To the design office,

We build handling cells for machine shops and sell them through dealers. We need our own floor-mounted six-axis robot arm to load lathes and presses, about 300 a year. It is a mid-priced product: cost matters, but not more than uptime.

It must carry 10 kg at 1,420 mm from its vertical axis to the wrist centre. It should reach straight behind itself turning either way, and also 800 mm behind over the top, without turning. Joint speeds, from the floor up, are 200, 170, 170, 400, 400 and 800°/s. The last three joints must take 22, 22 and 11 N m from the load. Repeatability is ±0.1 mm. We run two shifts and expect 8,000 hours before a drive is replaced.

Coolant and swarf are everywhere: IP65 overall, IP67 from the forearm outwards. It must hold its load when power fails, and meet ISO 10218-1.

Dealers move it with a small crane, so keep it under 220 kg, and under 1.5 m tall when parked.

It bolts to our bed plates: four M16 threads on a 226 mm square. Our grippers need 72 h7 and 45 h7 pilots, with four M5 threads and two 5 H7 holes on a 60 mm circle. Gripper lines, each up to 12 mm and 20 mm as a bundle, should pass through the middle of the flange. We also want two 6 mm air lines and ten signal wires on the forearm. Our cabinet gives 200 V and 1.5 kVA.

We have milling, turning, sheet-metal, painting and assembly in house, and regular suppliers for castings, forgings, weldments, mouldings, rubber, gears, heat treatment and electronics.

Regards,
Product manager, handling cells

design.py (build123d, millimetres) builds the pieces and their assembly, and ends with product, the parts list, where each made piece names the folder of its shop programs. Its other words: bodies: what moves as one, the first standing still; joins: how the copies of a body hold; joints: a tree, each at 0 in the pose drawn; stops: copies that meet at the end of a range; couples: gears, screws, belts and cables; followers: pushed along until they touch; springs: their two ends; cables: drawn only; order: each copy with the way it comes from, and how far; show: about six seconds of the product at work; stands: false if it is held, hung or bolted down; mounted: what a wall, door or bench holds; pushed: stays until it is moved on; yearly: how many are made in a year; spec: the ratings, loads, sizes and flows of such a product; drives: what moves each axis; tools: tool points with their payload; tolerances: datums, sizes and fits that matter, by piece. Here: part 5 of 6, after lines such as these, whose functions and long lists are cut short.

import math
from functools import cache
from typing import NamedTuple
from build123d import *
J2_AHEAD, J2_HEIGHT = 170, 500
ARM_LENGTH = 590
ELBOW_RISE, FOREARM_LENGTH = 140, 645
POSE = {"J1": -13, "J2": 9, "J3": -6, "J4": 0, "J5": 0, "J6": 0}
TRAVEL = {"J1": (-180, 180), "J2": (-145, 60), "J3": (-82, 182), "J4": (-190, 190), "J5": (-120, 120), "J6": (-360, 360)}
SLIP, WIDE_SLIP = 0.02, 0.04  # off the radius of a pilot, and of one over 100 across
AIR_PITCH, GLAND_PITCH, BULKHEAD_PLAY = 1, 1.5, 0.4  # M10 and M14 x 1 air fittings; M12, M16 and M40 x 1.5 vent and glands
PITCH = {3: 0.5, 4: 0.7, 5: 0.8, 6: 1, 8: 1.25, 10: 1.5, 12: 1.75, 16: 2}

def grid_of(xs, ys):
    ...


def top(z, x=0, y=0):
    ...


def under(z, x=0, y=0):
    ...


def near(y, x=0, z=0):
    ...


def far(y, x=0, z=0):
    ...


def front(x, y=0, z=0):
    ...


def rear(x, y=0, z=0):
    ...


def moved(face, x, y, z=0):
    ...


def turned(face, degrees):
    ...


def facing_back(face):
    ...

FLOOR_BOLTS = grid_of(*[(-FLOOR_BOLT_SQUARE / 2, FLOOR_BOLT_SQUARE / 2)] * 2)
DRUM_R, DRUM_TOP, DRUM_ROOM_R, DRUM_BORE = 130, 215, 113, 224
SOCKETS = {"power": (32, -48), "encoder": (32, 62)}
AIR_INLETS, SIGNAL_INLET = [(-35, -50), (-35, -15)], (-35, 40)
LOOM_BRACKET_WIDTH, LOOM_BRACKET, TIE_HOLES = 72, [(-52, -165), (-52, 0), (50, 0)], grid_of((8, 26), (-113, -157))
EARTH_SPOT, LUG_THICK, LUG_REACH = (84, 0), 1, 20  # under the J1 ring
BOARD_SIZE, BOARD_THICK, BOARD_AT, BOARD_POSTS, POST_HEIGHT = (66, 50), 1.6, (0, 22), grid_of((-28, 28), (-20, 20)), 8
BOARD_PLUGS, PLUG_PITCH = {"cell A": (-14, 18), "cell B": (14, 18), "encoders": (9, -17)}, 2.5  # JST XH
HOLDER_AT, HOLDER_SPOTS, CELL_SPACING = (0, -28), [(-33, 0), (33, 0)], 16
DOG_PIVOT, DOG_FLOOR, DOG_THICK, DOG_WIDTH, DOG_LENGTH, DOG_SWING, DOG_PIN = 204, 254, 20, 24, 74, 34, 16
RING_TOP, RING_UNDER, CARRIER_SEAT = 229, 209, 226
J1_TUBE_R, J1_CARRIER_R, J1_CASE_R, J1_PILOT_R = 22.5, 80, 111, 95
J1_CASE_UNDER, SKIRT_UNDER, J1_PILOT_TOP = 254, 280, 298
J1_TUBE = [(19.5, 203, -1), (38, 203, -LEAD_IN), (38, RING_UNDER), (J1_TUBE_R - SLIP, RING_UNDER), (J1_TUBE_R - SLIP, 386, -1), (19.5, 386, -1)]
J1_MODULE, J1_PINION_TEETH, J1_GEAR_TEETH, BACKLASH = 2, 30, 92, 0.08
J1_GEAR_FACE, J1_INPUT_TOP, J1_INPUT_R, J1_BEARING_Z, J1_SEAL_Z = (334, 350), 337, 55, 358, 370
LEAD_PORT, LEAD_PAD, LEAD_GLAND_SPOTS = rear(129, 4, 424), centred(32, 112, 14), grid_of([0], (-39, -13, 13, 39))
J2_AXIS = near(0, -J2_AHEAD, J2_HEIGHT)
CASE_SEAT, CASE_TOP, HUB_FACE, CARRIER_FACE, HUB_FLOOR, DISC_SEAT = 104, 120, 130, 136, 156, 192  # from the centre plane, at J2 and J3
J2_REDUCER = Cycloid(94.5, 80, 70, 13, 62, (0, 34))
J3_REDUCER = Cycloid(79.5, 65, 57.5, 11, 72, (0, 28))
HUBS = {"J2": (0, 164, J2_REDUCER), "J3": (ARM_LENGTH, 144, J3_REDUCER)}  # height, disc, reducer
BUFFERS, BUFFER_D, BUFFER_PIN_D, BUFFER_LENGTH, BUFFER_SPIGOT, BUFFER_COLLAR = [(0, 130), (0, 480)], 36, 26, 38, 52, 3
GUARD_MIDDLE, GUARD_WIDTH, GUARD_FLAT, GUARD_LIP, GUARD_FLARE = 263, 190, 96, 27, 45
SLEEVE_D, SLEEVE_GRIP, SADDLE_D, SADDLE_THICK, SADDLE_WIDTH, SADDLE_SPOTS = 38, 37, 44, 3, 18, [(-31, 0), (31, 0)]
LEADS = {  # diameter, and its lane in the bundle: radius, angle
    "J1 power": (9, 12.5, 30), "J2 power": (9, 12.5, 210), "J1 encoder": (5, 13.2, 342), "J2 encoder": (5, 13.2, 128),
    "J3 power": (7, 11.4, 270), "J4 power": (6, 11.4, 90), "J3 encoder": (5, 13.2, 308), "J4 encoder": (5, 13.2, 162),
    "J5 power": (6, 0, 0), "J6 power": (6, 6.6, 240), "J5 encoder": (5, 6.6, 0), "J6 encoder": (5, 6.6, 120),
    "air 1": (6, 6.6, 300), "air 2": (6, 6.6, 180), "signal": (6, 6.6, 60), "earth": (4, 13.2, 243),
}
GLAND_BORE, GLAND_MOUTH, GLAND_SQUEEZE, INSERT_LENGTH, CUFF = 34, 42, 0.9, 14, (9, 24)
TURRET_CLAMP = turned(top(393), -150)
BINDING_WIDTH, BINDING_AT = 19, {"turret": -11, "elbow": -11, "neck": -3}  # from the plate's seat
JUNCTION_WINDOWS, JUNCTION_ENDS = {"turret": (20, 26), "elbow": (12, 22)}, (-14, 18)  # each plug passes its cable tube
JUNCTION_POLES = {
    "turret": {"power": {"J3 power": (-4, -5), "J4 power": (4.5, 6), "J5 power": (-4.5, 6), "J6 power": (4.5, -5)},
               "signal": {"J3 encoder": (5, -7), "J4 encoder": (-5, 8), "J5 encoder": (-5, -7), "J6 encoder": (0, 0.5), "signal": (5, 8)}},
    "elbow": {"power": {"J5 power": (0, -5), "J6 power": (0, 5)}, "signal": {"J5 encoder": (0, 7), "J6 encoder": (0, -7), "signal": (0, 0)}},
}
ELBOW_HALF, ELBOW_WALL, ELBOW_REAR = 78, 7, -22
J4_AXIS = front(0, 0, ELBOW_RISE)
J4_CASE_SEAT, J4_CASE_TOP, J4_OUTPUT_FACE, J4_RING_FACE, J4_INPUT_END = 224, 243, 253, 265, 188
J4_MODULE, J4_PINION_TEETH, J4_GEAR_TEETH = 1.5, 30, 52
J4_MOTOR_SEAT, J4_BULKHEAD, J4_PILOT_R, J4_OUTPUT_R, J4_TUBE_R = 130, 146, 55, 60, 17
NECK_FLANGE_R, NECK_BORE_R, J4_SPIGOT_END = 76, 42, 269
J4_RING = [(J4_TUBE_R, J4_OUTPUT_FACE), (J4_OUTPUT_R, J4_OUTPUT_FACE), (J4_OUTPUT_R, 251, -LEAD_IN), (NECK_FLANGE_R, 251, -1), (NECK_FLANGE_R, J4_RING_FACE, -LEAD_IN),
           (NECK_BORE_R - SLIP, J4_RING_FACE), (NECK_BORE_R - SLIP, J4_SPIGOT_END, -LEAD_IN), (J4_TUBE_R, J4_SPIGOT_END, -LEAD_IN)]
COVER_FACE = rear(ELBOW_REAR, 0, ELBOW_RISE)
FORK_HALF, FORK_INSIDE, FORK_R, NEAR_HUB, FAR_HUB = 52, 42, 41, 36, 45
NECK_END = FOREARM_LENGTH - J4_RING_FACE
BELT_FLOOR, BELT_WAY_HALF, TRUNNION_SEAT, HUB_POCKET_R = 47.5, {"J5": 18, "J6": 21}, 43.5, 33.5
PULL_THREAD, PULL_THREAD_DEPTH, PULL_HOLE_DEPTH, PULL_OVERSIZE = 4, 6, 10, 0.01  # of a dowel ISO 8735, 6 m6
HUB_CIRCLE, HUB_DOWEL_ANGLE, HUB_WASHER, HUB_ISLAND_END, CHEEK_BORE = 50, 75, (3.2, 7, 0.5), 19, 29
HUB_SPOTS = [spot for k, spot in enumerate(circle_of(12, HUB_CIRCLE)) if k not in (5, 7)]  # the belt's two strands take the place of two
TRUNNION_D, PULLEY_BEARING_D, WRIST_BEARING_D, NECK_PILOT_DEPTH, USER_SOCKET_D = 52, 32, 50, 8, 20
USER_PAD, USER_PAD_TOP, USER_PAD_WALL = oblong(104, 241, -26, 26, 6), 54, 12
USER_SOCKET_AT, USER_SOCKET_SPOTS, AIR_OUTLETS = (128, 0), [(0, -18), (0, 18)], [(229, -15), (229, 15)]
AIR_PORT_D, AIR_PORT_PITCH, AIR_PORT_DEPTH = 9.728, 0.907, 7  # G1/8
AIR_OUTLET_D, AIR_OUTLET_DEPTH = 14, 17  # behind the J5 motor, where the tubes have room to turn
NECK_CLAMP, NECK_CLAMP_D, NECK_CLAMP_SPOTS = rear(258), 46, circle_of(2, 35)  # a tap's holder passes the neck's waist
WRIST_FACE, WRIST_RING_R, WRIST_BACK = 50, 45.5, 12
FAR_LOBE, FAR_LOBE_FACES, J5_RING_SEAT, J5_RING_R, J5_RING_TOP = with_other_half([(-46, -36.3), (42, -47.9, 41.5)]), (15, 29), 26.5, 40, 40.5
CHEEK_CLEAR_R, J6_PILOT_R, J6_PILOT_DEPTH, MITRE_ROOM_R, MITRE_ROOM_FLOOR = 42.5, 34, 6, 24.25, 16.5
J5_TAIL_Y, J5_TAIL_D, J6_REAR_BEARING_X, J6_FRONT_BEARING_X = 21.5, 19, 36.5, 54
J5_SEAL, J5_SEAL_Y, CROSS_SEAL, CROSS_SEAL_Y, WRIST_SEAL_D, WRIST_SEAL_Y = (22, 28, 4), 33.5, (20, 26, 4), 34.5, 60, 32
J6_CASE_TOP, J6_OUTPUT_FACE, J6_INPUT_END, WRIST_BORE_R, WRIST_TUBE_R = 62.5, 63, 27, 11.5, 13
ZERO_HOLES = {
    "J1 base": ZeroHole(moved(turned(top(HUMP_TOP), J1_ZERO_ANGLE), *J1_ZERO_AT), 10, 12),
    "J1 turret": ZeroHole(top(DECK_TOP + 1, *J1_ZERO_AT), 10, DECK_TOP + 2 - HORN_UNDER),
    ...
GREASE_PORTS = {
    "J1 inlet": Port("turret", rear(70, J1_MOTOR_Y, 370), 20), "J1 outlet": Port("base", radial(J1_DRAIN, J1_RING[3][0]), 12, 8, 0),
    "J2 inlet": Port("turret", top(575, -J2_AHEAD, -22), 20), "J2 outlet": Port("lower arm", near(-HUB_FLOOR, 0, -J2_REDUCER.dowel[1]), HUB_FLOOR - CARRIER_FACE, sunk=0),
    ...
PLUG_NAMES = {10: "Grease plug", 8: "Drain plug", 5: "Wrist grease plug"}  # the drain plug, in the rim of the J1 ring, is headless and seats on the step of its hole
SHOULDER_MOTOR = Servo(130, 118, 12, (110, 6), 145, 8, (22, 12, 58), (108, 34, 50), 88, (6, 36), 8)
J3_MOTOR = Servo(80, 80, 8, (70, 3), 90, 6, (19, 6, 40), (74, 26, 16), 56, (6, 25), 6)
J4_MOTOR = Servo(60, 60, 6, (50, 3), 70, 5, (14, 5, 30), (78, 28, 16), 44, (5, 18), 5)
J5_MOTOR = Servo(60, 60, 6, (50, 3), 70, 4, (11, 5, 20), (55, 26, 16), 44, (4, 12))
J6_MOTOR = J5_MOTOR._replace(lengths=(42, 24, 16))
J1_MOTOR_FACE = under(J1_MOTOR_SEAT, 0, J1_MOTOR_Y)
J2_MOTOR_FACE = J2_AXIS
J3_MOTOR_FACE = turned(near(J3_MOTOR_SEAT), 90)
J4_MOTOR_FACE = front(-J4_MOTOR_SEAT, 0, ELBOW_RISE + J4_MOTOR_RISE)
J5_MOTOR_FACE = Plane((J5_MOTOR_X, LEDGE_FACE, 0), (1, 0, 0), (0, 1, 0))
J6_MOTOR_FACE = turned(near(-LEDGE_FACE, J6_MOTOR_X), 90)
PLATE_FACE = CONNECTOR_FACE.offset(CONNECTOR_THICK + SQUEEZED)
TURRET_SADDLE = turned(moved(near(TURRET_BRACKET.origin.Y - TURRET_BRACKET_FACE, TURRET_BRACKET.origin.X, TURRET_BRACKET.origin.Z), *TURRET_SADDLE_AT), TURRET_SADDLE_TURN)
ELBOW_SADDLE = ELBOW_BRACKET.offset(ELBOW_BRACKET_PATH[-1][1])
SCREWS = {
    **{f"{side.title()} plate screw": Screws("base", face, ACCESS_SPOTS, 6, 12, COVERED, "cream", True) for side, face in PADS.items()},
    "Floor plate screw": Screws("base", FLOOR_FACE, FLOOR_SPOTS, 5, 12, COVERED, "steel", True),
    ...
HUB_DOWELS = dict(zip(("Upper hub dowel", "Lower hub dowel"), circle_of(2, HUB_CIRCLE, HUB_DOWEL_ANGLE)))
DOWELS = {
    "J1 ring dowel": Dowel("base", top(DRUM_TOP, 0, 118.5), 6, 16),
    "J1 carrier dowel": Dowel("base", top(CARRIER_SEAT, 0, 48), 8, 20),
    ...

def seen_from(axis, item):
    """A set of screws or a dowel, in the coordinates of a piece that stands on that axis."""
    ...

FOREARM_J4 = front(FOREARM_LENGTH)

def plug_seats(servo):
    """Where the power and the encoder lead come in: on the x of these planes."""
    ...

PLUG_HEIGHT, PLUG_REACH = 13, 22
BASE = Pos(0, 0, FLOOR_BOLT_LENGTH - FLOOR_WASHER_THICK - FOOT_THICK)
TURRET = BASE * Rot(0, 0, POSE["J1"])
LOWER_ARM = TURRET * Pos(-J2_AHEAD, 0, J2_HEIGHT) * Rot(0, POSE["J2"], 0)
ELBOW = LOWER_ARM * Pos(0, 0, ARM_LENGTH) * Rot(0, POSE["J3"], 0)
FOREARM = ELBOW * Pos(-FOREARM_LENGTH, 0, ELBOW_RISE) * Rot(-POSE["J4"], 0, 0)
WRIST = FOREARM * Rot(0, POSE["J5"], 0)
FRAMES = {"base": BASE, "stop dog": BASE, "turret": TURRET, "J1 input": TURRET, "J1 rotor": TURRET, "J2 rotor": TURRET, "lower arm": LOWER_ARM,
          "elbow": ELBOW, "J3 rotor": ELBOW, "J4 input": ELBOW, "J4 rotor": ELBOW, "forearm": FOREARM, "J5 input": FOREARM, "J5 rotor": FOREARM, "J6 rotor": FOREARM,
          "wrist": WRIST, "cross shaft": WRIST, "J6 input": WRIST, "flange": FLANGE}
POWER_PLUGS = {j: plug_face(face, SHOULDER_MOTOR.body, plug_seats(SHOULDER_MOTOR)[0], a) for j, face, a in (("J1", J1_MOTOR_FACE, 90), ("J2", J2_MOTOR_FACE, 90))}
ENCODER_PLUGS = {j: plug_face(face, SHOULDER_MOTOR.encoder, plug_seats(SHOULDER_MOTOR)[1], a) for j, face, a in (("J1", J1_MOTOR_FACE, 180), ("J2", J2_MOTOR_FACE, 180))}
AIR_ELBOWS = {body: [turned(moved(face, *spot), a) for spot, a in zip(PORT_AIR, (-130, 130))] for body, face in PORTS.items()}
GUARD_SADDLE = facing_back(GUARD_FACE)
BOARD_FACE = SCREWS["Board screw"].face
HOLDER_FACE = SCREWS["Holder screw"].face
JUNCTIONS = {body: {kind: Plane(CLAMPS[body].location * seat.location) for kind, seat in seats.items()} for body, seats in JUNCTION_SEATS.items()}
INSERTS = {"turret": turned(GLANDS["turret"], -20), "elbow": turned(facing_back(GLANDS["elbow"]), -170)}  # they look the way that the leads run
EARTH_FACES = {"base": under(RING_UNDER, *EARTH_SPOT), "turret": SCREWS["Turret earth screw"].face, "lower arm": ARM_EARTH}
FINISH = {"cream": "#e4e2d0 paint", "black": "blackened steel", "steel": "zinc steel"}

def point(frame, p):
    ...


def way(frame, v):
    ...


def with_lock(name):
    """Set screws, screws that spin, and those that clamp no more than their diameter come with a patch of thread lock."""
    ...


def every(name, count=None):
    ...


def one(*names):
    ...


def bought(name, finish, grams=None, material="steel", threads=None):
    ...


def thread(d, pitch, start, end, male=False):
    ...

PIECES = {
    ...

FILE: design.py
    "User socket": bought("flanged circular connector, 10 poles, keyed, IP67, with cap, grooved for an O-ring seal", "black plastic", 18, "PA6"),
    "Air inlet": bought("push-in bulkhead union for 6 mm tube, M10 x 1, grooved for an O-ring seal", "nickel", 14, "brass", [thread(10, AIR_PITCH, (0, 0, 0), (0, 0, -14), True)]),
    "Air nut": bought("lock nut M10 x 1", "nickel", 2, "brass", [thread(10, AIR_PITCH, (0, 0, 4), (0, 0, 0))]),
    "Signal socket nut": bought("lock nut M16 x 1.5", "nickel", 4, "brass", [thread(16, GLAND_PITCH, (0, 0, 4), (0, 0, 0))]),
    "Air elbow": bought("push-in bulkhead elbow for 6 mm tube, M10 x 1, grooved for an O-ring seal", "brass", 16, "brass", [thread(10, AIR_PITCH, (0, 0, 0), (0, 0, -9), True)]),
    "Air outlet": bought("push-in bulkhead connector for 6 mm tube, M14 x 1, with a G1/8 port, IP67, grooved for an O-ring seal", "nickel", 22, "brass",
                         [thread(AIR_PORT_D, AIR_PORT_PITCH, (0, 0, AIR_PORT_DEPTH), (0, 0, 0)), thread(AIR_OUTLET_D, AIR_PITCH, (0, 0, 0), (0, 0, -15), True)]),
    "Cell holder": bought("holder for two AA cells, each with its own leads and plug", "black plastic", 12, "PP"),
    "Encoder cell": bought("lithium primary cell ER14505, 3.6 V", "#5a3d8f plastic", 18),  # its fuse and diode are on the battery board
    **{with_lock(name): {"bought": f"{'ISO7380' if s.button else 'ISO4762'} M{s.size}x{s.length}", "finish": FINISH[s.finish]} for name, s in SCREWS.items()},
    **{name: {"bought": f"ISO2338 {pin.size}x{pin.length}"} for name, pin in DOWELS.items() if name not in HUB_DOWELS},
    **{name: bought(f"dowel pin ISO 8735 {pin.size} m6 x {pin.length}, hardened, with inner thread M{PULL_THREAD} and air flat", "steel",
                    threads=[thread(PULL_THREAD, PITCH[PULL_THREAD], (0, 0, pin.length), (0, 0, pin.length - PULL_THREAD_DEPTH))]) for name, pin in DOWELS.items() if name in HUB_DOWELS},
}


def motor_case(name, copy=1):
    plugs = [f"Shoulder motor plug-{copy}", f"Shoulder motor plug-{copy + 2}"] if name == "Shoulder" else []
    return [f"{name} motor {part}-{copy}" for part in ("stator", "brake", "encoder")] + plugs


def motor_unit(name, copy=1):
    return [*motor_case(name, copy), f"{name} motor rotor-{copy}"]


def port(k):
    return [f"Port gasket-{k}", f"Port plate-{k}", f"Harness gland-{k}", f"Gland insert-{k}", f"Gland cuff-{k}", f"Gland nut-{k}", f"Air elbow-{2 * k - 1}", f"Air elbow-{2 * k}",
            *(f"{name}-{2 * k + n}" for name in ("Air fitting O-ring", "Air nut") for n in (1, 2))]


def saddle_clamp(k):
    return [f"Harness saddle-{k}", f"Saddle liner-{k}"]


def grease_plugs(body):
    """Each plug of a link, with the side from which it goes in."""
    return {f"{name}-{k + 1}": port.face.z_dir for size, name in PLUG_NAMES.items()
            for k, port in enumerate(p for p in GREASE_PORTS.values() if p.size == size) if port.body == body}


def bearing(name, copy=1):
    return [f"{name} bearing inner ring-{copy}", f"{name} bearing outer ring-{copy}"]

PULLEY_SCREWS, MITRE_SCREWS = every("Pulley set screw", 2), every("Mitre set screw", 2)
# The belts run round, and are listed with the forearm that carries them
BODIES = {
    "base": one("Base"),
    "stop dog": one("Stop dog", "Dog seal", "Spring post-2"),
    "turret": [*one("Turret", "J1 reducer case", "J1 O-ring", "Centre gear bearing outer ring", "J1 tube seal", "Stop block", "Stop sleeve", "J2 reducer case", "J2 O-ring", "Lid gasket", "Turret lid",
                    "Harness shelf", "Turret bracket", "Turret clamp plate", "Turret bush", "Turret binding", "Turret power connector", "Turret signal connector", "Earth lug-2"),
               *saddle_clamp(1), *grease_plugs("turret"), *motor_case("Shoulder", 1), *motor_case("Shoulder", 2), *every("Lead gland", 4), *port(1)],
    "J1 input": one("J1 reducer input", "J1 centre gear", "Centre gear bearing inner ring"),
    "J1 rotor": one("Shoulder motor rotor-1", "Shoulder motor key-1", "J1 pinion", "J1 pinion washer"),
    "J2 rotor": one("Shoulder motor rotor-2", "Shoulder motor key-2", "J2 reducer input gear"),
    "lower arm": [*one("Lower arm", "J2 reducer carrier", "J3 reducer carrier", "J2 disc", "J3 disc", "Harness guard", "Earth lug-3"),
                  *saddle_clamp(2), *grease_plugs("lower arm"), *every("Buffer pin", 2), *every("Buffer", 2), *every("Saddle nut", 2)],
    "elbow": [*one("Elbow housing", "J3 reducer case", "J3 O-ring", "J3 cover gasket", "J3 motor cover", "J4 reducer case", "J4 O-ring", "J4 tube seal", "Elbow gasket", "Elbow cover",
                   "Elbow bracket", "Elbow clamp plate", "Elbow bush", "Loom binding-1", "Wrist power connector", "Wrist signal connector"),
              *saddle_clamp(3), *grease_plugs("elbow"), *motor_case("J3"), *motor_case("J4"), *port(2)],
    "J3 rotor": one("J3 motor rotor", "J3 motor key", "J3 reducer input gear"),
    "J4 input": one("J4 wave generator", "J4 gear"),
    "J4 rotor": one("J4 motor rotor", "J4 motor key", "J4 pinion", "J4 pinion washer"),
    "forearm": [*one("Forearm", "J4 reducer output", "J4 ring", "J4 cable tube", "Near cover", "Far cover", "User socket", "User socket O-ring", "J5 belt", "J6 belt", "Trunnion", "Trunnion shim", "Cross shaft wave spring",
                     "J5 input seal", "Cross shaft seal", "Wrist bearing inner ring-1", "J5 reducer hub", "Neck clamp plate", "Neck bush", "Loom binding-2"), *every("J5 hub washer", len(HUB_SPOTS)),
                *motor_case("J5"), *motor_case("J6"), *every("Pulley bearing outer ring", 3),
                *(copy for name in ("Side gasket", "Slot gasket", "Wrist pad", "Air outlet", "Air outlet O-ring", "Motor plate") for copy in every(name, 2))],
    "J5 input": one("J5 wave generator", "J5 wrist pulley", "Pulley bearing inner ring-1", "J5 tail bearing inner ring"),
    "J5 rotor": one("J5 motor rotor", "Wrist motor key-1", "J5 motor pulley", PULLEY_SCREWS[0]),
    "J6 rotor": one("J6 motor rotor", "Wrist motor key-2", "J6 motor pulley", PULLEY_SCREWS[1]),
    "wrist": [*one("Wrist body", "Wrist cap", "J5 reducer ring", "J6 reducer case", "J5 tail bearing outer ring", "J6 bearing shim", "Trunnion seal", "Wrist tube seal"),
              *every("Wrist bearing outer ring", 2), *grease_plugs("wrist")],
    "cross shaft": one("J6 mitre shaft", "J6 wrist pulley", "Pulley bearing inner ring-2", "Pulley bearing inner ring-3"),
    "J6 input": [*one("J6 wave generator", "J6 mitre gear", "Wrist bearing inner ring-2", "J6 front bearing inner ring"), *MITRE_SCREWS],
    "flange": one("Tool flange", "J6 reducer output", "J6 front bearing outer ring", "Wrist tube"),
}
for name, item in {**SCREWS, **DOWELS}.items():
    BODIES[item.body] += every(name) if name in SCREWS else one(name)


def hinge(name, parent, child, face):
    frame = FRAMES[parent]
    travel = {"range": [end - POSE[name] for end in TRAVEL[name]]} if name in TRAVEL else {}
    return {"name": name, "type": "hinge", "on": parent, "moves": child, "at": point(frame, face.origin), "axis": way(frame, face.z_dir), **travel}


JOINTS = [
    hinge("J1", "base", "turret", top(J1_CASE_UNDER)),
    hinge("J2", "turret", "lower arm", far(-CASE_SEAT, -J2_AHEAD, J2_HEIGHT)),
    hinge("J3", "lower arm", "elbow", far(-CASE_SEAT, 0, ARM_LENGTH)),
    hinge("J4", "elbow", "forearm", J4_AXIS.offset(J4_CASE_TOP)),
    hinge("J5", "forearm", "wrist", far(0)),
    hinge("J6", "wrist", "flange", front(-J6_CASE_TOP)),
    {**hinge("stop dog", "base", "stop dog", top(DOG_FLOOR, DOG_PIVOT)), "range": [-DOG_SWING, DOG_SWING]},
    hinge("J1 input", "turret", "J1 input", top(J1_INPUT_TOP)),
    hinge("J1 rotor", "turret", "J1 rotor", facing_back(J1_MOTOR_FACE)),
    hinge("J2 rotor", "turret", "J2 rotor", facing_back(J2_MOTOR_FACE)),
    hinge("J3 rotor", "elbow", "J3 rotor", facing_back(J3_MOTOR_FACE)),
    hinge("J4 input", "elbow", "J4 input", J4_AXIS.offset(J4_CASE_SEAT)),
    hinge("J4 rotor", "elbow", "J4 rotor", J4_MOTOR_FACE),
    hinge("J5 input", "forearm", "J5 input", far(FAR_HUB)),
    hinge("J5 rotor", "forearm", "J5 rotor", J5_MOTOR_FACE),
    hinge("J6 input", "wrist", "J6 input", front(-WRIST_FACE)),
    hinge("cross shaft", "wrist", "cross shaft", near(-NEAR_HUB)),
    hinge("J6 rotor", "forearm", "J6 rotor", J6_MOTOR_FACE),
]


def couple(follows, drive, ratio, *between, **more):
    return {"follows": follows, "drive": drive, **({"ratio": ratio} if ratio else {}), "between": one(*between), **more}


# The J6 belt is led past J5, so tilting the wrist turns the cross shaft too, and the J6 motor makes that up; the couples leave that share out
COUPLES = [
    couple("J1 input", "J1", -32.54, "J1 reducer input", "J1 reducer carrier", unit=True),
    couple("J1 rotor", "J1 input", -J1_GEAR_TEETH / J1_PINION_TEETH, "J1 pinion", "J1 centre gear"),
    couple("J2 rotor", "J2", 141, "J2 reducer input gear", "J2 reducer carrier", unit=True),
    couple("J3 rotor", "J3", -141, "J3 reducer input gear", "J3 reducer carrier", unit=True),
    couple("J4 input", "J4", -50, "J4 wave generator", "J4 reducer output", unit=True),
    couple("J4 rotor", "J4 input", -J4_GEAR_TEETH / J4_PINION_TEETH, "J4 pinion", "J4 gear"),
    couple("J5 input", "J5", -100, "J5 wave generator", "J5 reducer ring", unit=True),
    couple("J5 rotor", "J5 input", None, "J5 motor pulley", "J5 wrist pulley", belt="J5 belt-1"),
    couple("J6 input", "J6", -30, "J6 wave generator", "J6 reducer output", unit=True),
    couple("cross shaft", "J6 input", -1, "J6 mitre shaft", "J6 mitre gear"),
    couple("J6 rotor", "cross shaft", None, "J6 motor pulley", "J6 wrist pulley", belt="J6 belt-1"),
]


def drive(joint, name, copy, rated, peak, speed, **more):
    return {"joint": joint, "by": [f"{name} motor stator-{copy}", f"{name} motor rotor-{copy}"], "rated": rated, "peak": peak, "speed": speed, "brake": True, **more}


# Each rating is the lesser of the reducer's and of motor torque x ratio x 0.8. The flat J5 unit, the largest that the fork has room for, bears 27 N m on average and 71 in a stop;
# the controller eases the arm's starts to keep it under 37. At 800 degrees a second the J6 input turns at 4,000 rpm, and its motor at 5,330.
DRIVES = [drive("J1", "Shoulder", 1, 490, 1200, 200), drive("J2", "Shoulder", 2, 720, 2100, 170), drive("J3", "J3", 1, 270, 800, 170),
          drive("J4", "J4", 1, 75, 210, 400), drive("J5", "J5", 1, 27, 37, 400), drive("J6", "J6", 1, 15, 27, 800, **{"with": "J5"})]


def joined(how, *pairs):
    return [[*one(a, b), how] for a, b in pairs]


# Bolted faces without a gasket or O-ring, the threads of plugs and glands, and screws that pass a sealed wall get flange or thread sealant
JOINS = [
    *joined("press", ("Dog pin", "Base"), ("Spring post-1", "Base"), ("Spring post-2", "Stop dog"), ("J1 ring dowel", "Base"), ("J1 carrier dowel", "J1 ring"), ("Stop dowel", "Turret"), ("J2 dowel", "Lower arm"), ("J3 dowel", "Lower arm"), ("Neck dowel", "J4 ring"),
            ("J1 tube seal", "Turret"), ("J4 tube seal", "Elbow housing"), ("Wrist tube seal", "Wrist body"), ("Trunnion seal", "Wrist body"), ("J5 input seal", "J5 reducer hub"), ("Cross shaft seal", "Trunnion"),
            ("Centre gear bearing inner ring", "J1 centre gear"), ("Wrist bearing inner ring-1", "Trunnion"), ("Wrist bearing inner ring-2", "J6 mitre gear"), ("J6 front bearing inner ring", "J6 wave generator"),
            ("J5 tail bearing inner ring", "J5 wave generator"), ("Pulley bearing inner ring-1", "J5 wave generator"), ("Pulley bearing inner ring-2", "J6 mitre shaft"), ("Pulley bearing inner ring-3", "J6 mitre shaft"),
            ("Wrist tube", "Tool flange"), ("Upper hub dowel", "Forearm"), ("Lower hub dowel", "Forearm"), ("Dog seal", "Stop dog"),
            ("J1 tube liner", "J1 cable tube"), ("Turret bush", "Turret clamp plate"), ("Elbow bush", "Elbow clamp plate"), ("Neck bush", "Neck clamp plate"),
            ("Turret binding", "Turret bush"), ("Loom binding-1", "Elbow bush"), ("Loom binding-2", "Neck bush")),
    *[[copy, "Forearm-1", "glue"] for copy in every("Slot gasket", 2) + every("Wrist pad", 2)],
    ["Stop sleeve-1", "Stop block-1", "glue"],
    *[[pin, "Lower arm-1", "press"] for pin in every("Buffer pin", 2)],
    *[[post, "Battery plate-1", "press"] for post in every("Board post", 6)],
    *[[cell, "Cell holder-1", "snap"] for cell in every("Encoder cell", 2)],
    *[[f"{name} {kind} connector-1", f"{plate} clamp plate-1", "snap"] for name, plate in (("Turret", "Turret"), ("Wrist", "Elbow")) for kind in ("power", "signal")],
]

# ---------------------------------------------------------------- order of assembly
UP, DOWN, NEAR, FAR, AHEAD, BEHIND = (0, 0, 1), (0, 0, -1), (0, -1, 0), (0, 1, 0), (-1, 0, 0), (1, 0, 0)


def first(*names):
    return {"put": one(*names)}


def put(names, frame, side, travel):
    return {"put": [n if n[0] == "@" or n.rpartition("-")[2].isdigit() else f"{n}-1" for n in ([names] if isinstance(names, str) else names)], "from": way(frame, side), "travel": travel}


def screw_in(name, travel=0):
    s = SCREWS[name]
    return put(every(name), FRAMES[s.body], s.face.z_dir, travel or s.length + 15)


def group(name, *steps):
    return {"group": name, "steps": list(steps)}


def stretched_on(name):
    return {"put": one(name), "in_place": "opened"}


def cover(gasket, plate, screw_name, travel=20):
    s = SCREWS[screw_name]
    return [put(gasket, FRAMES[s.body], s.face.z_dir, 10), put(plate, FRAMES[s.body], s.face.z_dir, travel), screw_in(screw_name)]


def plug_steps(body):
    return [put(plug, FRAMES[body], side, 120) for plug, side in grease_plugs(body).items()]


def with_seals(fittings, rings, frame, side, travel):
    """Each O-ring is slipped over its fitting's shank into the groove, and the two go in together."""
    pairs = [group(fitting, first(fitting), put(ring, frame, [-v for v in side], 20)) for fitting, ring in zip(fittings, rings)]
    return [step for pair in pairs for step in (pair, put(f"@{pair['group']}", frame, side, travel))]


def port_steps(k, body):
    gasket, plate, gland, insert, cuff, nut, *air = port(k)
    frame = FRAMES[body]
    return [group(f"{body} port", first(plate), *with_seals(air[:2], air[2:4], frame, NEAR, 15), put([gland, insert, cuff], frame, NEAR, 35), put([nut, *air[4:]], frame, FAR, 15)),
            *cover(gasket, f"@{body} port", f"{body.title()} port screw", 120)]


def clamp_plate(body, name, *bush):
    return group(f"{body} clamp", first(f"{body.title()} clamp plate"), *bush, *(put(f"{name} {kind} connector", FRAMES[body], face.z_dir, 20) for kind, face in JUNCTIONS[body].items()))


def bound_bush(name, binding, frame, side, travel):
    """The split bush is pushed over the loom's binding, and the two go into their plate, which closes it."""
    return [group(f"{name} bush", first(binding), put(f"{name.title()} bush", frame, side, 25)), put(f"@{name} bush", frame, side, travel)]


def wrist_motor_steps(joint, k, side):
    face = J5_MOTOR_FACE if joint == "J5" else J6_MOTOR_FACE
    return [group(f"{joint} motor", first(*motor_unit(joint)), put(f"Wrist motor key-{k}", FOREARM, face.x_dir, 40), put(f"Motor plate-{k}", FOREARM, side, 30), screw_in(f"{joint} motor screw", 100),
                  put(f"{joint} motor pulley", FOREARM, side, 25), put(PULLEY_SCREWS[k - 1], FOREARM, face.x_dir, 12)), put(f"@{joint} motor", FOREARM, side, 130), screw_in(f"{joint} plate screw", 30)]


# O-rings are stretched on ("opened") and belts slipped over their pulleys ("wound")
# The J2 and J3 input gears go in with their reducers; in service each comes out on its motor
ORDER = [
    first("Base"), put("J1 ring dowel", BASE, UP, 20), put("Dog pin", BASE, UP, 50), put("Spring post-1", BASE, UP, 50), put("Vent plug", BASE, UP, 50),
    group("J1 ring", first("J1 ring"), stretched_on("Base O-ring"), put("J1 carrier dowel", BASE, UP, 20), put("Earth lug-1", BASE, DOWN, 10), screw_in("Earth screw"), *plug_steps("base")),
    put("@J1 ring", BASE, UP, 90), screw_in("J1 ring screw"),
    group("stop dog", first("Stop dog"), put("Spring post-2", BASE, DOWN, 20), put("Dog seal", BASE, UP, 10)), put("@stop dog", BASE, UP, 40), stretched_on("Dog spring"), put("Dog cap", BASE, UP, 15), screw_in("Dog cap screw"),
    group("turret", first("Turret"), put("J1 tube seal", TURRET, DOWN, 110),
          group("J1 unit", first("J1 reducer carrier", "J1 reducer case", "J1 reducer input"), stretched_on("J1 O-ring"),
                group("centre gear", first("J1 centre gear"), put(bearing("Centre gear"), BASE, UP, 20)), put("@centre gear", BASE, UP, 30), screw_in("J1 gear screw", 45)),
          put("@J1 unit", TURRET, DOWN, 110), screw_in("J1 case screw", 70), put("Stop dowel", TURRET, DOWN, 110),
          group("stop block", first("Stop block"), put("Stop sleeve", TURRET, DOWN, 40)), put("@stop block", TURRET, DOWN, 100), screw_in("Stop block screw", 100),
          put(every("Lead gland", 4), TURRET, BEHIND, 60), *plug_steps("turret")),
    put("@turret", BASE, UP, 80), screw_in("J1 carrier screw", 250),
    group("J1 tube", first("J1 cable tube"), put("J1 tube liner", BASE, UP, 190)), put("@J1 tube", BASE, DOWN, 400), screw_in("J1 tube screw", 230),
    *cover("Floor gasket", "Floor plate", "Floor plate screw"),
    clamp_plate("turret", "Turret", *bound_bush("turret", "Turret binding", TURRET, UP, 80)),
    {"put": ["@turret clamp"], "path": [way(TURRET, move) for move in ((0, 0, 10), (20, -5, 80), (0, -11, 0), (0, 0, 40))]}, screw_in("Turret clamp screw", 130),
    group("J1 motor", first(*motor_unit("Shoulder", 1)), put("Shoulder motor key-1", TURRET, BEHIND, 70), put("J1 pinion", TURRET, DOWN, 55), put("J1 pinion washer", TURRET, DOWN, 10), screw_in("J1 pinion screw")),
    put("@J1 motor", TURRET, UP, 280), screw_in("J1 motor screw", 230),
    group("J2 unit", first("J2 reducer case", "J2 reducer carrier", "J2 reducer input gear"), stretched_on("J2 O-ring")), put("@J2 unit", TURRET, NEAR, 220), screw_in("J2 case screw", 120),
    group("J2 motor", first(*motor_unit("Shoulder", 2)), put("Shoulder motor key-2", TURRET, BEHIND, 70)), put("@J2 motor", TURRET, FAR, 280), screw_in("J2 motor screw", 220), screw_in("J2 draw screw", 100),
    put("Earth lug-2", TURRET, UP, 300), screw_in("Turret earth screw", 300), *port_steps(1, "turret"), put("Harness shelf", TURRET, NEAR, 100),
    put("Turret bracket", TURRET, UP, 300), screw_in("Turret bracket screw", 300),
    group("lower arm", first("Lower arm"), put(["J2 dowel", "J3 dowel"], LOWER_ARM, FAR, 30), put(every("Buffer", 2), LOWER_ARM, FAR, 10), put(every("Buffer pin", 2), LOWER_ARM, FAR, 70),
          put("Earth lug-3", LOWER_ARM, NEAR, 80), screw_in("Arm earth screw", 80), *plug_steps("lower arm")),
    {"put": ["@lower arm"], "path": [way(LOWER_ARM, (0, -4.5, 0)), way(LOWER_ARM, (0, -150, 0))]}, screw_in("J2 carrier screw", 130),
    group("elbow", first("Elbow housing"), *plug_steps("elbow"), put("J4 tube seal", ELBOW, AHEAD, 100),
          group("J3 unit", first("J3 reducer case", "J3 reducer carrier", "J3 reducer input gear"), stretched_on("J3 O-ring")), put("@J3 unit", ELBOW, NEAR, 150), screw_in("J3 case screw"),
          group("J3 motor", first(*motor_unit("J3")), put("J3 motor key", ELBOW, UP, 60)), put("@J3 motor", ELBOW, FAR, 180), screw_in("J3 motor screw", 150), screw_in("J3 draw screw", 130),
          group("J4 motor", first(*motor_unit("J4")), put("J4 motor key", ELBOW, NEAR, 50), put("J4 pinion", ELBOW, AHEAD, 35), put("J4 pinion washer", ELBOW, AHEAD, 10), screw_in("J4 pinion screw")),
          put("@J4 motor", ELBOW, BEHIND, 260), screw_in("J4 motor screw", 230),
          group("J4 unit", first("J4 reducer case", "J4 reducer output", "J4 wave generator"), stretched_on("J4 O-ring"), put("J4 gear", ELBOW, BEHIND, 20), screw_in("J4 gear screw")),
          put("@J4 unit", ELBOW, AHEAD, 90), screw_in("J4 case screw"),
          group("J4 ring", first("J4 ring"), put("Neck dowel", ELBOW, AHEAD, 20)), put("@J4 ring", ELBOW, AHEAD, 20), screw_in("J4 output screw"), put("J4 cable tube", ELBOW, AHEAD, 165), screw_in("J4 tube screw"),
          clamp_plate("elbow", "Wrist"), put("@elbow clamp", ELBOW, BEHIND, 120), screw_in("Elbow clamp screw", 110),
          *cover("J3 cover gasket", "J3 motor cover", "J3 cover screw"), *port_steps(2, "elbow"), put("Elbow bracket", ELBOW, NEAR, 60), screw_in("Elbow bracket screw", 130)),
    put("@elbow", LOWER_ARM, FAR, 160), screw_in("J3 carrier screw", 130),
    group("forearm", first("Forearm"), *with_seals(every("Air outlet", 2), every("Air outlet O-ring", 2), FOREARM, UP, 45), put(every("Wrist pad", 2), FOREARM, AHEAD, 130),
          group("neck clamp", first("Neck clamp plate"), *bound_bush("neck", "Loom binding-2", FOREARM, BEHIND, 15)), put("@neck clamp", FOREARM, BEHIND, 135), screw_in("Neck clamp screw", 135),
          group("wrist", first("Wrist body"), *plug_steps("wrist"), put("Wrist tube seal", WRIST, AHEAD, 50), put("Wrist cap", WRIST, BEHIND, 60), screw_in("Wrist cap screw", 60),
                put("Trunnion seal", WRIST, NEAR, 10),
                group("J5 unit", first("J5 reducer ring", "J5 reducer hub", "J5 wave generator"), put(bearing("J5 tail"), WRIST, NEAR, 15), put("J5 input seal", WRIST, FAR, 15),
                      put(bearing("Pulley", 1), WRIST, FAR, 15)),
                put("@J5 unit", WRIST, FAR, 30), screw_in("J5 ring screw"),
                group("J6 unit", first("J6 reducer case", "J6 reducer output", "J6 wave generator"), put(bearing("J6 front"), WRIST, AHEAD, 15), put("J6 bearing shim", WRIST, BEHIND, 25),
                      group("mitre gear", first("J6 mitre gear"), put(bearing("Wrist", 2), WRIST, AHEAD, 15)),
                      put("@mitre gear", WRIST, BEHIND, 25), put(MITRE_SCREWS[0], WRIST, NEAR, 40), put(MITRE_SCREWS[1], WRIST, UP, 40)),
                put("@J6 unit", WRIST, AHEAD, 45), screw_in("J6 case screw"),
                group("tool flange", first("Tool flange"), put("Wrist tube", WRIST, BEHIND, 20)), put("@tool flange", WRIST, AHEAD, 65), screw_in("Flange screw")),
          put("@wrist", FOREARM, AHEAD, 100), put(list(HUB_DOWELS), FOREARM, FAR, 20), put(every("J5 hub washer", len(HUB_SPOTS)), FOREARM, FAR, 10), screw_in("J5 hub screw"),
          put("J5 wrist pulley", FOREARM, FAR, 25), screw_in("J5 pulley screw"),
          group("trunnion", first("Trunnion"), put(bearing("Wrist", 1), FOREARM, FAR, 15),
                group("cross shaft", first("J6 mitre shaft"), put(bearing("Pulley", 3), FOREARM, NEAR, 25)), put("@cross shaft", FOREARM, FAR, 30), put("Cross shaft seal", FOREARM, NEAR, 20),
                put("Cross shaft wave spring", FOREARM, NEAR, 15), put(bearing("Pulley", 2), FOREARM, NEAR, 15), put("J6 wrist pulley", FOREARM, NEAR, 15), screw_in("J6 pulley screw")),
          put("Trunnion shim", FOREARM, NEAR, 20), put("@trunnion", FOREARM, NEAR, 45), screw_in("Trunnion screw"), *wrist_motor_steps("J5", 1, FAR), *wrist_motor_steps("J6", 2, NEAR),
          {"put": one("J5 belt"), "in_place": "wound"}, {"put": one("J6 belt"), "in_place": "wound"}, *with_seals(one("User socket"), one("User socket O-ring"), FOREARM, UP, 30), screw_in("User socket screw")),
    put("@forearm", FOREARM, AHEAD, 30),
    *({"put": [screw], "path": [way(FOREARM, (-45, 0, 0)), way(FOREARM, (0, -2 * across, 2 * up))]} for screw, (across, up) in zip(every("Neck screw"), SCREWS["Neck screw"].spots)),
    *bound_bush("elbow", "Loom binding-1", FOREARM, BEHIND, 120), put("Slot gasket-1", FOREARM, NEAR, 20), put("Slot gasket-2", FOREARM, FAR, 20),
    *cover("Side gasket-1", "Near cover", "Near cover screw"), *cover("Side gasket-2", "Far cover", "Far cover screw"), *cover("Elbow gasket", "Elbow cover", "Elbow cover screw", 110),
    put("J2 disc", LOWER_ARM, NEAR, 60), screw_in("J2 disc screw", 60), put("J3 disc", LOWER_ARM, NEAR, 60), screw_in("J3 disc screw", 60),
    *cover("Lid gasket", "Turret lid", "Lid screw"),
    put(saddle_clamp(1), TURRET, NEAR, 20), screw_in("Turret saddle screw", 50), put(saddle_clamp(3), ELBOW, NEAR, 20), screw_in("Elbow saddle screw", 50),
    group("guard", first("Harness guard"), put(saddle_clamp(2), LOWER_ARM, FAR, 20), screw_in("Guard saddle screw"), put(every("Saddle nut", 2), LOWER_ARM, FAR, 50)),
    put("@guard", LOWER_ARM, NEAR, 60), screw_in("Guard screw"),
    group("connector plate", first("Connector plate"), *(put([f"{kind.title()} socket", f"{kind.title()} socket gasket"], BASE, BEHIND, 25) for kind in SOCKETS),
          *with_seals(one("Signal socket", *every("Air inlet", 2)), one("Signal socket O-ring", *every("Air fitting O-ring", 2)), BASE, BEHIND, 25),
          put(["Signal socket nut", *every("Air nut", 2)], BASE, AHEAD, 20), screw_in("Power socket screw", 35), screw_in("Encoder socket screw", 35)),
    *cover("Connector gasket", "@connector plate", "Connector plate screw"),
    group("battery plate", first("Battery plate"), put(every("Board post", 6), BASE, FAR, 15), put("Battery board", BASE, NEAR, 10), screw_in("Board screw"), put("Cell holder", BASE, NEAR, 10), screw_in("Holder screw"),
          put(every("Encoder cell", 2), BASE, NEAR, 20)),
    *cover("Access gasket-4", "@battery plate", "Battery plate screw", 70),
    group("loom plate", first("Loom plate"), put("Loom bracket", BASE, FAR, 10), screw_in("Loom bracket screw")), *cover("Access gasket-2", "@loom plate", "Near plate screw", 180),
    *cover("Access gasket-1", "Access plate-1", "Front plate screw"), *cover("Access gasket-3", "Access plate-2", "Far plate screw"),
    *({"put": [copy], "path": [(0, 0, lift), (0, 2 * y, 0)]} for name, lift in (("Floor washer", 10), ("Floor bolt", 55)) for copy, (_, y) in zip(every(name, 4), FLOOR_BOLTS)),
]

# Amplifiers, brake supply, contactors and the two-channel stop circuit are in the cabinet, which is left out. The stop drops all six drives and all six brakes.
# Rail                 Source                                Carries
# 200 V, three-phase   six amplifiers, by the power socket   J1, J2 10 A (30 A peak); J3 4.1 A (12 A); J4 2.6 A (8 A); J5 1.5 A (4.5 A); J6 1.2 A (3.6 A)
# 24 V                 brake supply, by the power socket     J1, J2 0.9 A; J3 0.4 A; J4 to J6 0.3 A
# 5 V                  amplifiers, by the encoder socket     six encoders, 0.1 A each
# 3.6 V                two cells, by the battery board       six encoders' counters, 50 uA each, joined to their leads in the encoder socket; a 50 mA fuse and a diode at each cell
# The power socket's 40 poles take 16 A each: J1 and J2 have two poles a phase, 32 A. Its earth pole has a lead of 2.5 mm2 to the J1 ring, which is bolted to the base on bare faces.
# Turret, elbow and forearm are earthed by the earth cores of the motors that are bolted to them; the lower arm has a lead of 2.5 mm2 from the turret, in the sleeve.
# Each motor has a power lead (three phases, earth, brake pair: 2 mm2 for J1 and J2, 0.75 for J3, 0.5 for the rest) and an encoder lead (supply, data and battery pairs).
# The loom parts at the connectors in turret and elbow, so that the sleeve and the forearm can each be changed alone; the J1 and J2 plugs are fitted once their leads are through the glands.
# The user has ten signal cores from the signal socket to the forearm's socket, and two air tubes (0.49 MPa) from the base's unions to the forearm's outlets.
KINDS = ("power", "encoder")
POLES = {"power": grid_of((-8, 8), (-14, 4, 22)) + [(-10, -28)], "encoder": grid_of((-8, 8), (-22, -8, 6)) + [(8, 22)]}
SOCKET_BACK, ELBOW_BACK, IN_SADDLE, LOOM_HEIGHT = -14, -9, (0, 0, SADDLE_D / 2), 51


def via(body, at, heading):
    return [body, point(FRAMES[body], at), way(FRAMES[body], Vector(heading).normalized())]


def via_face(body, face, at, heading):
    return via(body, face.from_local_coords(at), face.from_local_coords(heading) - face.origin)


def lanes(across, *stops, lay=LEADS):
    """The points of each lead along a stretch of the bundle, which lies without a twist."""
    runs, ahead, across = {name: [] for name in lay}, Vector(stops[0][2]), Vector(across)
    for body, at, heading in stops:
        if (swing := ahead.cross(Vector(heading))).length > 1e-6:
            across = across.rotate(Axis((0, 0, 0), swing), ahead.get_angle(Vector(heading)))
        ahead = Vector(heading)
        for name, (_, radius, angle) in lay.items():
            runs[name].append([body, point(Location(), turned(Plane(at, across, ahead), angle).from_local_coords((radius, 0))), heading])
    return runs


def through_gland(body, *levels):
    return [via_face(body, INSERTS[body], (0, 0, z), UP) for z in levels]


SLEEVE_TIES = [("turret", (50, -205, 392), (-0.42, -0.7, -0.58)), ("turret", (-24, -224, 364), AHEAD), ("elbow", (-169, -198, 165), (-0.2, 0.64, 0.74))]
SLEEVE = [*through_gland("turret", CUFF[0], CUFF[1]), *(via(*tie) for tie in SLEEVE_TIES[:2]), via_face("turret", TURRET_SADDLE, IN_SADDLE, FAR),
          via("lower arm", (12, -272, 10), (-0.12, 0, 1)), via("lower arm", (8, -214, GUARD_MIDDLE - 58), (-0.12, 0, 1)), via_face("lower arm", GUARD_SADDLE, IN_SADDLE, NEAR),
          via("lower arm", (10, -214, GUARD_MIDDLE + 58), (0.36, 0, 1)), via("lower arm", (0, -270, 560), (-0.45, 0, 0.89)), via_face("elbow", ELBOW_SADDLE, IN_SADDLE, FAR),
          via(*SLEEVE_TIES[2]), *through_gland("elbow", -CUFF[1], -CUFF[0])]
IN_BASE = lanes(UP, via("base", (120, 0, LOOM_HEIGHT), AHEAD), via("base", (-2, 0, LOOM_HEIGHT), AHEAD), via("base", (-56, 0, 108), UP), via("base", (0, 0, J1_TUBE[0][1] - 3), UP))
J1_PACKED = {  # where each lead and tube lies in the turret's binding
    "J1 power": (9, 3), "J2 power": (-9, -3), "J3 power": (2.5, -10.2), "J4 power": (-1.4, 10.9), "J5 power": (-1.4, -3), "J6 power": (-3.8, -8.6),
    "J1 encoder": (10.8, -3.8), "J2 encoder": (-6.6, 8.9), "J3 encoder": (8.1, -8.1), "J4 encoder": (-10.9, 3.8), "J5 encoder": (2.2, 1.1), "J6 encoder": (-0.2, 5.5),
    "signal": (4.2, 8.8), "air 1": (4.5, -4), "air 2": (-5.4, 3.6),
}
IN_SLEEVE = lanes(way(TURRET, INSERTS["turret"].x_dir), *through_gland("turret", -10, CUFF[1]), *SLEEVE[2:-2])
IN_ELBOW_GLAND = lanes(way(ELBOW, INSERTS["elbow"].x_dir), *through_gland("elbow", -CUFF[1], 10))
# Through J4 the leads have no jackets. Between the bindings their cores lie loose and greased, in a turn to and fro with 3 to 4% of slack, so that they wind and unwind as the forearm rolls.
J4_LAY = [(524, 1.45, 80), (448, 1.5, 190), (374, 1.5, 220), (322, 2.4, 120)]  # from the wrist centre, spread, turn
J4_LAY_TURN, J4_MIDDLE_LANE = 30, 2.5  # the lead in the middle winds a little too, so that it isn't taut
BINDINGS = {"elbow": FOREARM_LENGTH + ELBOW_REAR + BINDING_AT["elbow"], "forearm": NECK_CLAMP.origin.X + BINDING_AT["neck"]}  # from the wrist centre
PACKED = {  # where each core and tube lies in the bindings
    "J5 power": [(-0.2, -0.3), (-1.6, -2.5), (1.3, 0.5), (2.7, 1.5), (1.2, 2.3), (-0.2, 1.4)], "J6 power": [(-4, -4.7), (-2.5, -5.6), (-0.7, -5.9), (-1.6, -4.2), (-3.1, -3.2), (-4.9, -3.3)],
    "J5 encoder": [(4.2, 0.2), (5.7, -1.4), (5.6, 1.9)], "J6 encoder": [(-1.7, 5.6), (-3.7, 4.6), (-1.2, 3.5)],
    "signal": [(2.5, 5.4), (0.3, 6), (0.8, 4.1), (2.7, 3.4), (4.6, 3.8)], "air 1": [(2.2, -3.3)], "air 2": [(-3.9, 0.5)],
}
CORES = {"power": (6, 1.7, 3.8), "encoder": (3, 2.2, 2.6), "signal": (5, 2, 3.6)}  # single cores, or twisted pairs: count, diameter, circle


def cable(diameter, *through, finish="black rubber"):
    return {"d": diameter, "finish": finish, "through": list(through)}


def pole(kind, k, heading=DOWN):
    return via_face("base", moved(PLATE_FACE, *SOCKETS[kind]), (*POLES[kind][k], SOCKET_BACK), heading)


def base_end(name):
    if name == "signal":
        return via_face("base", PLATE_FACE, (*SIGNAL_INLET, -12), DOWN)
    return pole(name.split()[1], int(name[1]) - 1)


def junction(body, name, end):
    kind = "power" if name.endswith("power") else "signal"
    return via_face(body, JUNCTIONS[body][kind], (*JUNCTION_POLES[body][kind][name], JUNCTION_ENDS[end]), UP)


def through_j1(name):
    """Along the base, up the J1 tube and through the turret's binding."""
    binding = top(TURRET_CLAMP.origin.Z + BINDING_AT["turret"])
    return [*IN_BASE[name], *(via_face("turret", binding, (*J1_PACKED[name], z), UP) for z in (0, BINDING_WIDTH))]


def shoulder_lead(axis, kind, inside, outside):
    name, gland = f"{axis} {kind}", moved(LEAD_PORT, *LEAD_GLAND_SPOTS[2 * (kind == "power") + (axis == "J2")])
    plug = (POWER_PLUGS if kind == "power" else ENCODER_PLUGS)[axis]
    return cable(LEADS[name][0], base_end(name), *through_j1(name), *(via("turret", *p) for p in inside), via_face("turret", gland, (0, 0, -15), UP), via_face("turret", gland, (0, 0, 25), UP),
                 *(via("turret", *p) for p in outside), via_face("turret", plug, (PLUG_REACH, 0, PLUG_HEIGHT), AHEAD))


def motor_plug(body, face, servo, kind, side):
    """Side: the one from which the lead enters."""
    seat = Plane(face.location * plug_seats(servo)[KINDS.index(kind)].location)
    return via_face(body, seat, (servo.body / 2 + 4 + 5 * side[0], 8 * side[1], 4 * side[2]), -Vector(side))


def arm_leads(name, *rest):
    """From the base's socket to the turret's connector, and from there along the sleeve."""
    return [cable(LEADS[name][0], base_end(name), *through_j1(name), junction("turret", name, 0)),
            cable(LEADS[name][0], junction("turret", name, 1), *IN_SLEEVE[name], *IN_ELBOW_GLAND[name], *rest)]


def elbow_leads(axis, kind, face, servo, side, *points):
    return arm_leads(f"{axis} {kind}", *(via("elbow", *p) for p in points), motor_plug("elbow", face, servo, kind, side))


def u_turn(start, end):
    """Behind the elbow's clamp plate, from a connector or a way past the plate to the J4 tube."""
    a, b = Vector(start[1]), Vector(end[1])
    back = Vector(start[2])
    across = b - a - back * (b - a).dot(back)
    return [start, ["elbow", point(Location(), a + across / 2 + back * (across.length / 2)), way(Location(), across.normalized())]]


def in_binding(body, spot):
    return [[body, point(FOREARM, turned(front(BINDINGS[body] + x), J4_LAY_TURN).from_local_coords(spot)), way(FOREARM, AHEAD)] for x in (BINDING_WIDTH, 0)]


def in_j4(name):
    """The middle of a lead, from the elbow's binding to the neck's."""
    _, radius, angle = LEADS[name]
    start, end = (in_binding(body, sum(map(Vector, PACKED[name]), Vector()) / len(PACKED[name])) for body in BINDINGS)
    loose = [point(FOREARM, turned(front(x), J4_LAY_TURN + angle + swing).from_local_coords((max(radius, J4_MIDDLE_LANE) * spread, 0))) for x, spread, swing in J4_LAY]
    points = [Vector(p) for p in (start[1][1], *loose, end[0][1])]
    return [*start, *(["forearm", p, way(Location(), (b - a).normalized())] for p, a, b in zip(loose, points, points[2:])), *end]


def wrist_leads(name, *rest):
    (count, diameter, circle), inside = CORES[name.split()[-1]], in_j4(name)
    route = [*u_turn(junction("elbow", name, 1), inside[0]), *inside, *rest]
    cores = lanes(way(ELBOW, UP), *route, lay={k: (diameter, circle / 2, 360 * k / count) for k in range(count)})
    for core, spot in zip(cores.values(), PACKED[name]):
        for body, ends in zip(BINDINGS, (inside[:2], inside[-2:])):
            core[route.index(ends[0]):route.index(ends[1]) + 1] = in_binding(body, spot)
    return [*arm_leads(name, junction("elbow", name, 0)), *(cable(diameter, *core) for core in cores.values())]

def air_line(k, turret_inside, turret_loop, elbow_loop, elbow_inside, past_plate):
    """Three tubes: up to the turret's bulkhead, along the sleeve to the elbow's, and on to the outlet."""
    name, lower, upper = f"air {k + 1}", AIR_ELBOWS["turret"][k], AIR_ELBOWS["elbow"][k]
    tubes = [
        [via_face("base", PLATE_FACE, (*AIR_INLETS[k], SOCKET_BACK), DOWN), *through_j1(name), *(via("turret", *p) for p in turret_inside), via_face("turret", lower, (0, 0, ELBOW_BACK), UP)],
        [via_face("turret", lower, (12, 0, 12), BEHIND), *(via("turret", *p) for p in turret_loop), *IN_SLEEVE[name][3:-1], *(via("elbow", *p) for p in elbow_loop), via_face("elbow", upper, (12, 0, 12), AHEAD)],
        [via_face("elbow", upper, (0, 0, ELBOW_BACK), DOWN), *(via("elbow", *p) for p in elbow_inside), *u_turn(via_face("elbow", COVER_FACE, (*past_plate, 12), UP), in_j4(name)[0]), *in_j4(name),
         via("forearm", (*AIR_OUTLETS[k], USER_PAD_TOP - AIR_OUTLET_DEPTH), UP)],
    ]
    return [cable(6, *tube, finish="black plastic") for tube in tubes]


def cell_lead(cell, end, finish):
    """From one end of a cell to its pin on the board."""
    row, (x, y) = (-1, 1)[cell == "cell B"], BOARD_PLUGS[cell]
    return cable(1.4, via_face("base", HOLDER_FACE, (26.5 * end, row * CELL_SPACING / 2, 13), UP), via_face("base", BOARD_FACE, ((x + 26.5 * end) / 2, 34 + 4 * row, 27 + 2 * row), (x - 26.5 * end, -32, 0)),
                 via_face("base", BOARD_FACE, (x - end * PLUG_PITCH / 2, y, BOARD_THICK), DOWN), finish=finish)


def earth_lug(body, heading):
    return via_face(body, EARTH_FACES[body], (0, LUG_REACH, 3), heading)


def cable_tie(x):
    """Over the loom, from hole to hole of its bracket."""
    return cable(2, *(via("base", (x, y, z), heading) for y, z, heading in ((-22, 30, UP), (-19, LOOM_HEIGHT, UP), (0, LOOM_HEIGHT + 17, FAR), (19, LOOM_HEIGHT, DOWN), (22, 30, DOWN))), finish="black plastic")


def sleeve_tie(body, at, heading):
    """Draws the sleeve shut where the air tubes and the earth lead enter it."""
    face = Plane(at, z_dir=heading)
    return cable(3, *(via_face(body, turned(face, angle), (SLEEVE_D / 2 + 0.5, 0, 0), FAR) for angle in range(0, 361, 45)), finish="black plastic")


CABLES = [
    cable(SLEEVE_D, *SLEEVE, finish="#c9cad6 paint"),
    shoulder_lead("J1", "power", [((52, -6, 437), BEHIND)], [((192, 43, 437), FAR), ((140, 104, 442), (-0.85, 0.45, 0.2))]),
    shoulder_lead("J1", "encoder", [((44, -10, 418), (1, -0.2, -0.3))], [((180, 32, 388), (0, 1, 0.2)), ((112, 134, 430), (-0.45, 0.6, 0.65)), ((84, 172, 530), (-0.4, 0, 1))]),
    shoulder_lead("J2", "power", [((-2, 6, 440), (0.55, 0.15, 0.8)), ((52, 6, 463), BEHIND)], [((192, 43, 463), FAR), ((154, 82, 466), AHEAD), ((56, 51, 472), AHEAD), ((-48, 51, 482), (-1, 0, 0.2))]),
    shoulder_lead("J2", "encoder", [((26, 16, 424), (1, 0.1, 0))],
                  [((178, 27, 413), (0, 1, 0.1)), ((154, 50, 416), AHEAD), ((-50, 50, 428), AHEAD), ((-108, 128, 432), (-0.25, 1, 0.15))]),
    *elbow_leads("J3", "power", J3_MOTOR_FACE, J3_MOTOR, FAR, ((-128, -54, 186), (1, 0.05, -0.4)), ((-90, -48, 130), (0.2, 0.3, -1)), ((-72, 34, 64), (0.5, 0.75, -0.45))),
    *elbow_leads("J3", "encoder", J3_MOTOR_FACE, J3_MOTOR, FAR, ((-128, -46, 186), (1, 0.05, -0.4)), ((-98, -38, 134), (0.1, 0.3, -1)), ((-76, 50, 52), (0.25, 0.9, -0.35))),
    *elbow_leads("J4", "power", J4_MOTOR_FACE, J4_MOTOR, UP, ((-128, -54, 200), (1, 0.3, 0))),
    *elbow_leads("J4", "encoder", J4_MOTOR_FACE, J4_MOTOR, NEAR, ((-128, -54, 190), (1, 0.05, -0.3)), ((-70, -48, 171), (1, 0.4, -0.15))),
    *(lead for kind in KINDS for lead in wrist_leads(f"J5 {kind}", motor_plug("forearm", J5_MOTOR_FACE, J5_MOTOR, kind, BEHIND))),
    *(lead for kind, up in zip(KINDS, (-1, 1)) for lead in wrist_leads(f"J6 {kind}", via("forearm", (230, 4, 21 * up), (-0.7, 0, 0.7 * up)), via("forearm", (202, 6.5, 34 * up), AHEAD),
                                                                       via("forearm", (148, 6.5, 34 * up), AHEAD), motor_plug("forearm", J6_MOTOR_FACE, J6_MOTOR, kind, UP))),
    *wrist_leads("signal", via("forearm", (230, -2, 23), (-0.7, 0, 0.7)), via("forearm", (196, 0, 40.5), AHEAD), via("forearm", (USER_SOCKET_AT[0] + 5, 0, 40.5), AHEAD)),
    *air_line(0, [((44, -4, 428), BEHIND), ((88, -50, 412), (0.1, -1, -0.4))], [((72, -158, 369), (-0.2, -1, -0.1)), ((32, -216, 376), (-1, -0.5, -0.1))],
              [((-160, -196, 150), (-0.1, 0.9, 0.3)), ((-142, -134, 156), (0.25, 1, 0.05))], [((-96, -58, 172), (0.85, 0.1, -0.5))], (-56, 4)),
    *air_line(1, [((36, 0, 438), (1, 0, 0.1)), ((88, -50, 434), (0.1, -1, -0.2))], [((72, -158, 450), (-0.1, -1, 0)), ((66, -186, 428), (-0.25, -0.4, -0.9)), ((38, -215, 388), (-0.78, -0.4, -0.5))],
              [((-161, -194, 170), (-0.1, 0.55, 0.8)), ((-151, -163, 214), (0.25, 0.45, 0.85)), ((-142, -134, 237), (0.15, 1, 0))], [((-100, -54, 190), (0.65, 0.2, -0.7))], (-46, 4)),
    *(cell_lead(cell, end, finish) for cell in ("cell A", "cell B") for end, finish in ((1, "red rubber"), (-1, "black rubber"))),
    cable(5, via_face("base", BOARD_FACE, (*BOARD_PLUGS["encoders"], BOARD_THICK), UP), via("base", (214, -30, 125), (0, -1, 0.4)), via("base", (222, -56, 190), UP),
          via("base", (222, 0, 230), FAR), pole("encoder", 6, UP)),  # long enough to lay the battery plate aside
    cable(4, pole("power", 6), via("base", (150, -40, 110), (-0.7, -0.3, 0.65)), via("base", (EARTH_SPOT[0], -52, 188), (-0.2, 0.3, 1)), earth_lug("base", NEAR), finish="green rubber"),
    cable(4, earth_lug("turret", FAR), via("turret", (21, -207, 346), (-0.6, -0.8, 0.3)), *IN_SLEEVE["earth"][3:7], earth_lug("lower arm", NEAR), finish="green rubber"),
    *(cable_tie(x) for x in sorted({x for x, _ in TIE_HOLES})), *(sleeve_tie(*tie) for tie in SLEEVE_TIES),
]

# ---------------------------------------------------------------- sizes that are held closer than the general tolerance
def seat(face, diameter, size="H7", position=0, depth=2):
    """A round seat that is sunk into a face, or a pilot that ends there."""
    return {"at": point(Location(), face.from_local_coords((diameter / 2, 0, -depth))), "size": size, "ra": 1.6, **({"position": position} if position else {})}


def gauged(face, radius, *seats):
    """Datum A is the face, at that radius; B and C are the first two seats."""
    return {"general": "ISO 2768-mK", "datums": [point(Location(), face.from_local_coords((radius, 0))), *(s["at"] for s in seats[:2])], "features": list(seats)}


def pin_hole(name, way=0, position=0, axis=Plane.XY):
    """In the piece that it is pressed into, or on that side of its face."""
    pin = seen_from(axis, DOWELS[name])
    way = way or pin.pressed
    return seat(pin.face if way < 0 else facing_back(pin.face), pin.hole(way), "H7" if pin.hole(way) <= pin.size else "H11", position)


def zero_holes(*names):
    return [seat(ZERO_HOLES[name].face, ZERO_HOLES[name].size, position=0.1) for name in names]


K5 = [-0.008, 0.001]  # 20 k5, from the journal as drawn: it takes 1 to 18 microns from a C3 clearance of 13 to 28
TOLERANCES = {
    "Base": gauged(top(DRUM_TOP), -DRUM_BORE / 2 - 4, seat(top(DRUM_TOP), DRUM_BORE, "H8"), pin_hole("J1 ring dowel"), *zero_holes("J1 base")),
    "J1 ring": gauged(under(DRUM_TOP), -DRUM_BORE / 2 - 4, seat(under(RING_UNDER), DRUM_BORE - 2 * WIDE_SLIP, "h7", depth=1), pin_hole("J1 ring dowel", 1),
                      seat(top(RING_TOP), 2 * J1_CARRIER_R, position=0.05), pin_hole("J1 carrier dowel", position=0.1)),
    "J4 ring": gauged(top(J4_RING_FACE), NECK_BORE_R + 2, seat(top(J4_SPIGOT_END), 2 * (NECK_BORE_R - SLIP), "h7"), pin_hole("Neck dowel", axis=FOREARM_J4),
                      seat(under(J4_RING[2][1]), 2 * J4_OUTPUT_R, position=0.05, depth=1), seat(top(J4_SPIGOT_END), 2 * J4_TUBE_R, position=0.05), *zero_holes("J4 ring")),
    "Turret": gauged(under(SKIRT_UNDER), J1_PILOT_R + 3, seat(under(SKIRT_UNDER), 2 * J1_PILOT_R), seat(J2_AXIS.offset(CASE_SEAT), 2 * J2_REDUCER.pilot_r),
                     *(seat(facing_back(face), SHOULDER_MOTOR.pilot[0], position=0.06) for face in (J1_MOTOR_FACE, J2_MOTOR_FACE)), *zero_holes("J1 turret", "J2 turret")),
    "Lower arm": gauged(far(-CARRIER_FACE), J2_REDUCER.carrier_r - 3, *(seat(far(-HUB_FACE, 0, height), 2 * reducer.carrier_r) for height, _, reducer in HUBS.values()), *zero_holes("J2 arm", "J3 arm"),
                        *(pin_hole(f"{joint} dowel", position=0.1) for joint in HUBS), *(seat(far(-HUB_FACE, *spot), BUFFER_PIN_D) for spot in BUFFERS)),
    "Elbow housing": gauged(near(-CASE_SEAT), J3_REDUCER.pilot_r + 3, seat(near(-CASE_SEAT), 2 * J3_REDUCER.pilot_r), seat(J4_AXIS.offset(J4_CASE_SEAT), 2 * J4_PILOT_R),
                            *(seat(facing_back(face), servo.pilot[0], position=0.05) for face, servo in ((J3_MOTOR_FACE, J3_MOTOR), (J4_MOTOR_FACE, J4_MOTOR))), *zero_holes("J3 elbow", "J4 elbow")),
    "Forearm": gauged(rear(NECK_END), NECK_BORE_R + 4, seat(rear(NECK_END), 2 * NECK_BORE_R), seat(far(BELT_FLOOR), CHEEK_BORE, depth=1), seat(near(-TRUNNION_SEAT), TRUNNION_D, position=0.05),
                      *(pin_hole(name, position=0.05) for name in HUB_DOWELS), *zero_holes("J5 fork")),
    "Wrist body": gauged(far(J5_RING_SEAT), 28, seat(far(FAR_LOBE_FACES[1]), 2 * J5_RING_R, depth=1.5), seat(front(-WRIST_FACE), 2 * J6_PILOT_R, position=0.05), seat(far(J5_RING_SEAT), J5_TAIL_D, position=0.03),
                         *(seat(face, WRIST_BEARING_D, position=0.03) for face in (near(-WRIST_SEAL_Y), front(J6_PILOT_DEPTH - WRIST_FACE))), *zero_holes("J5 wrist", "J6 wrist")),
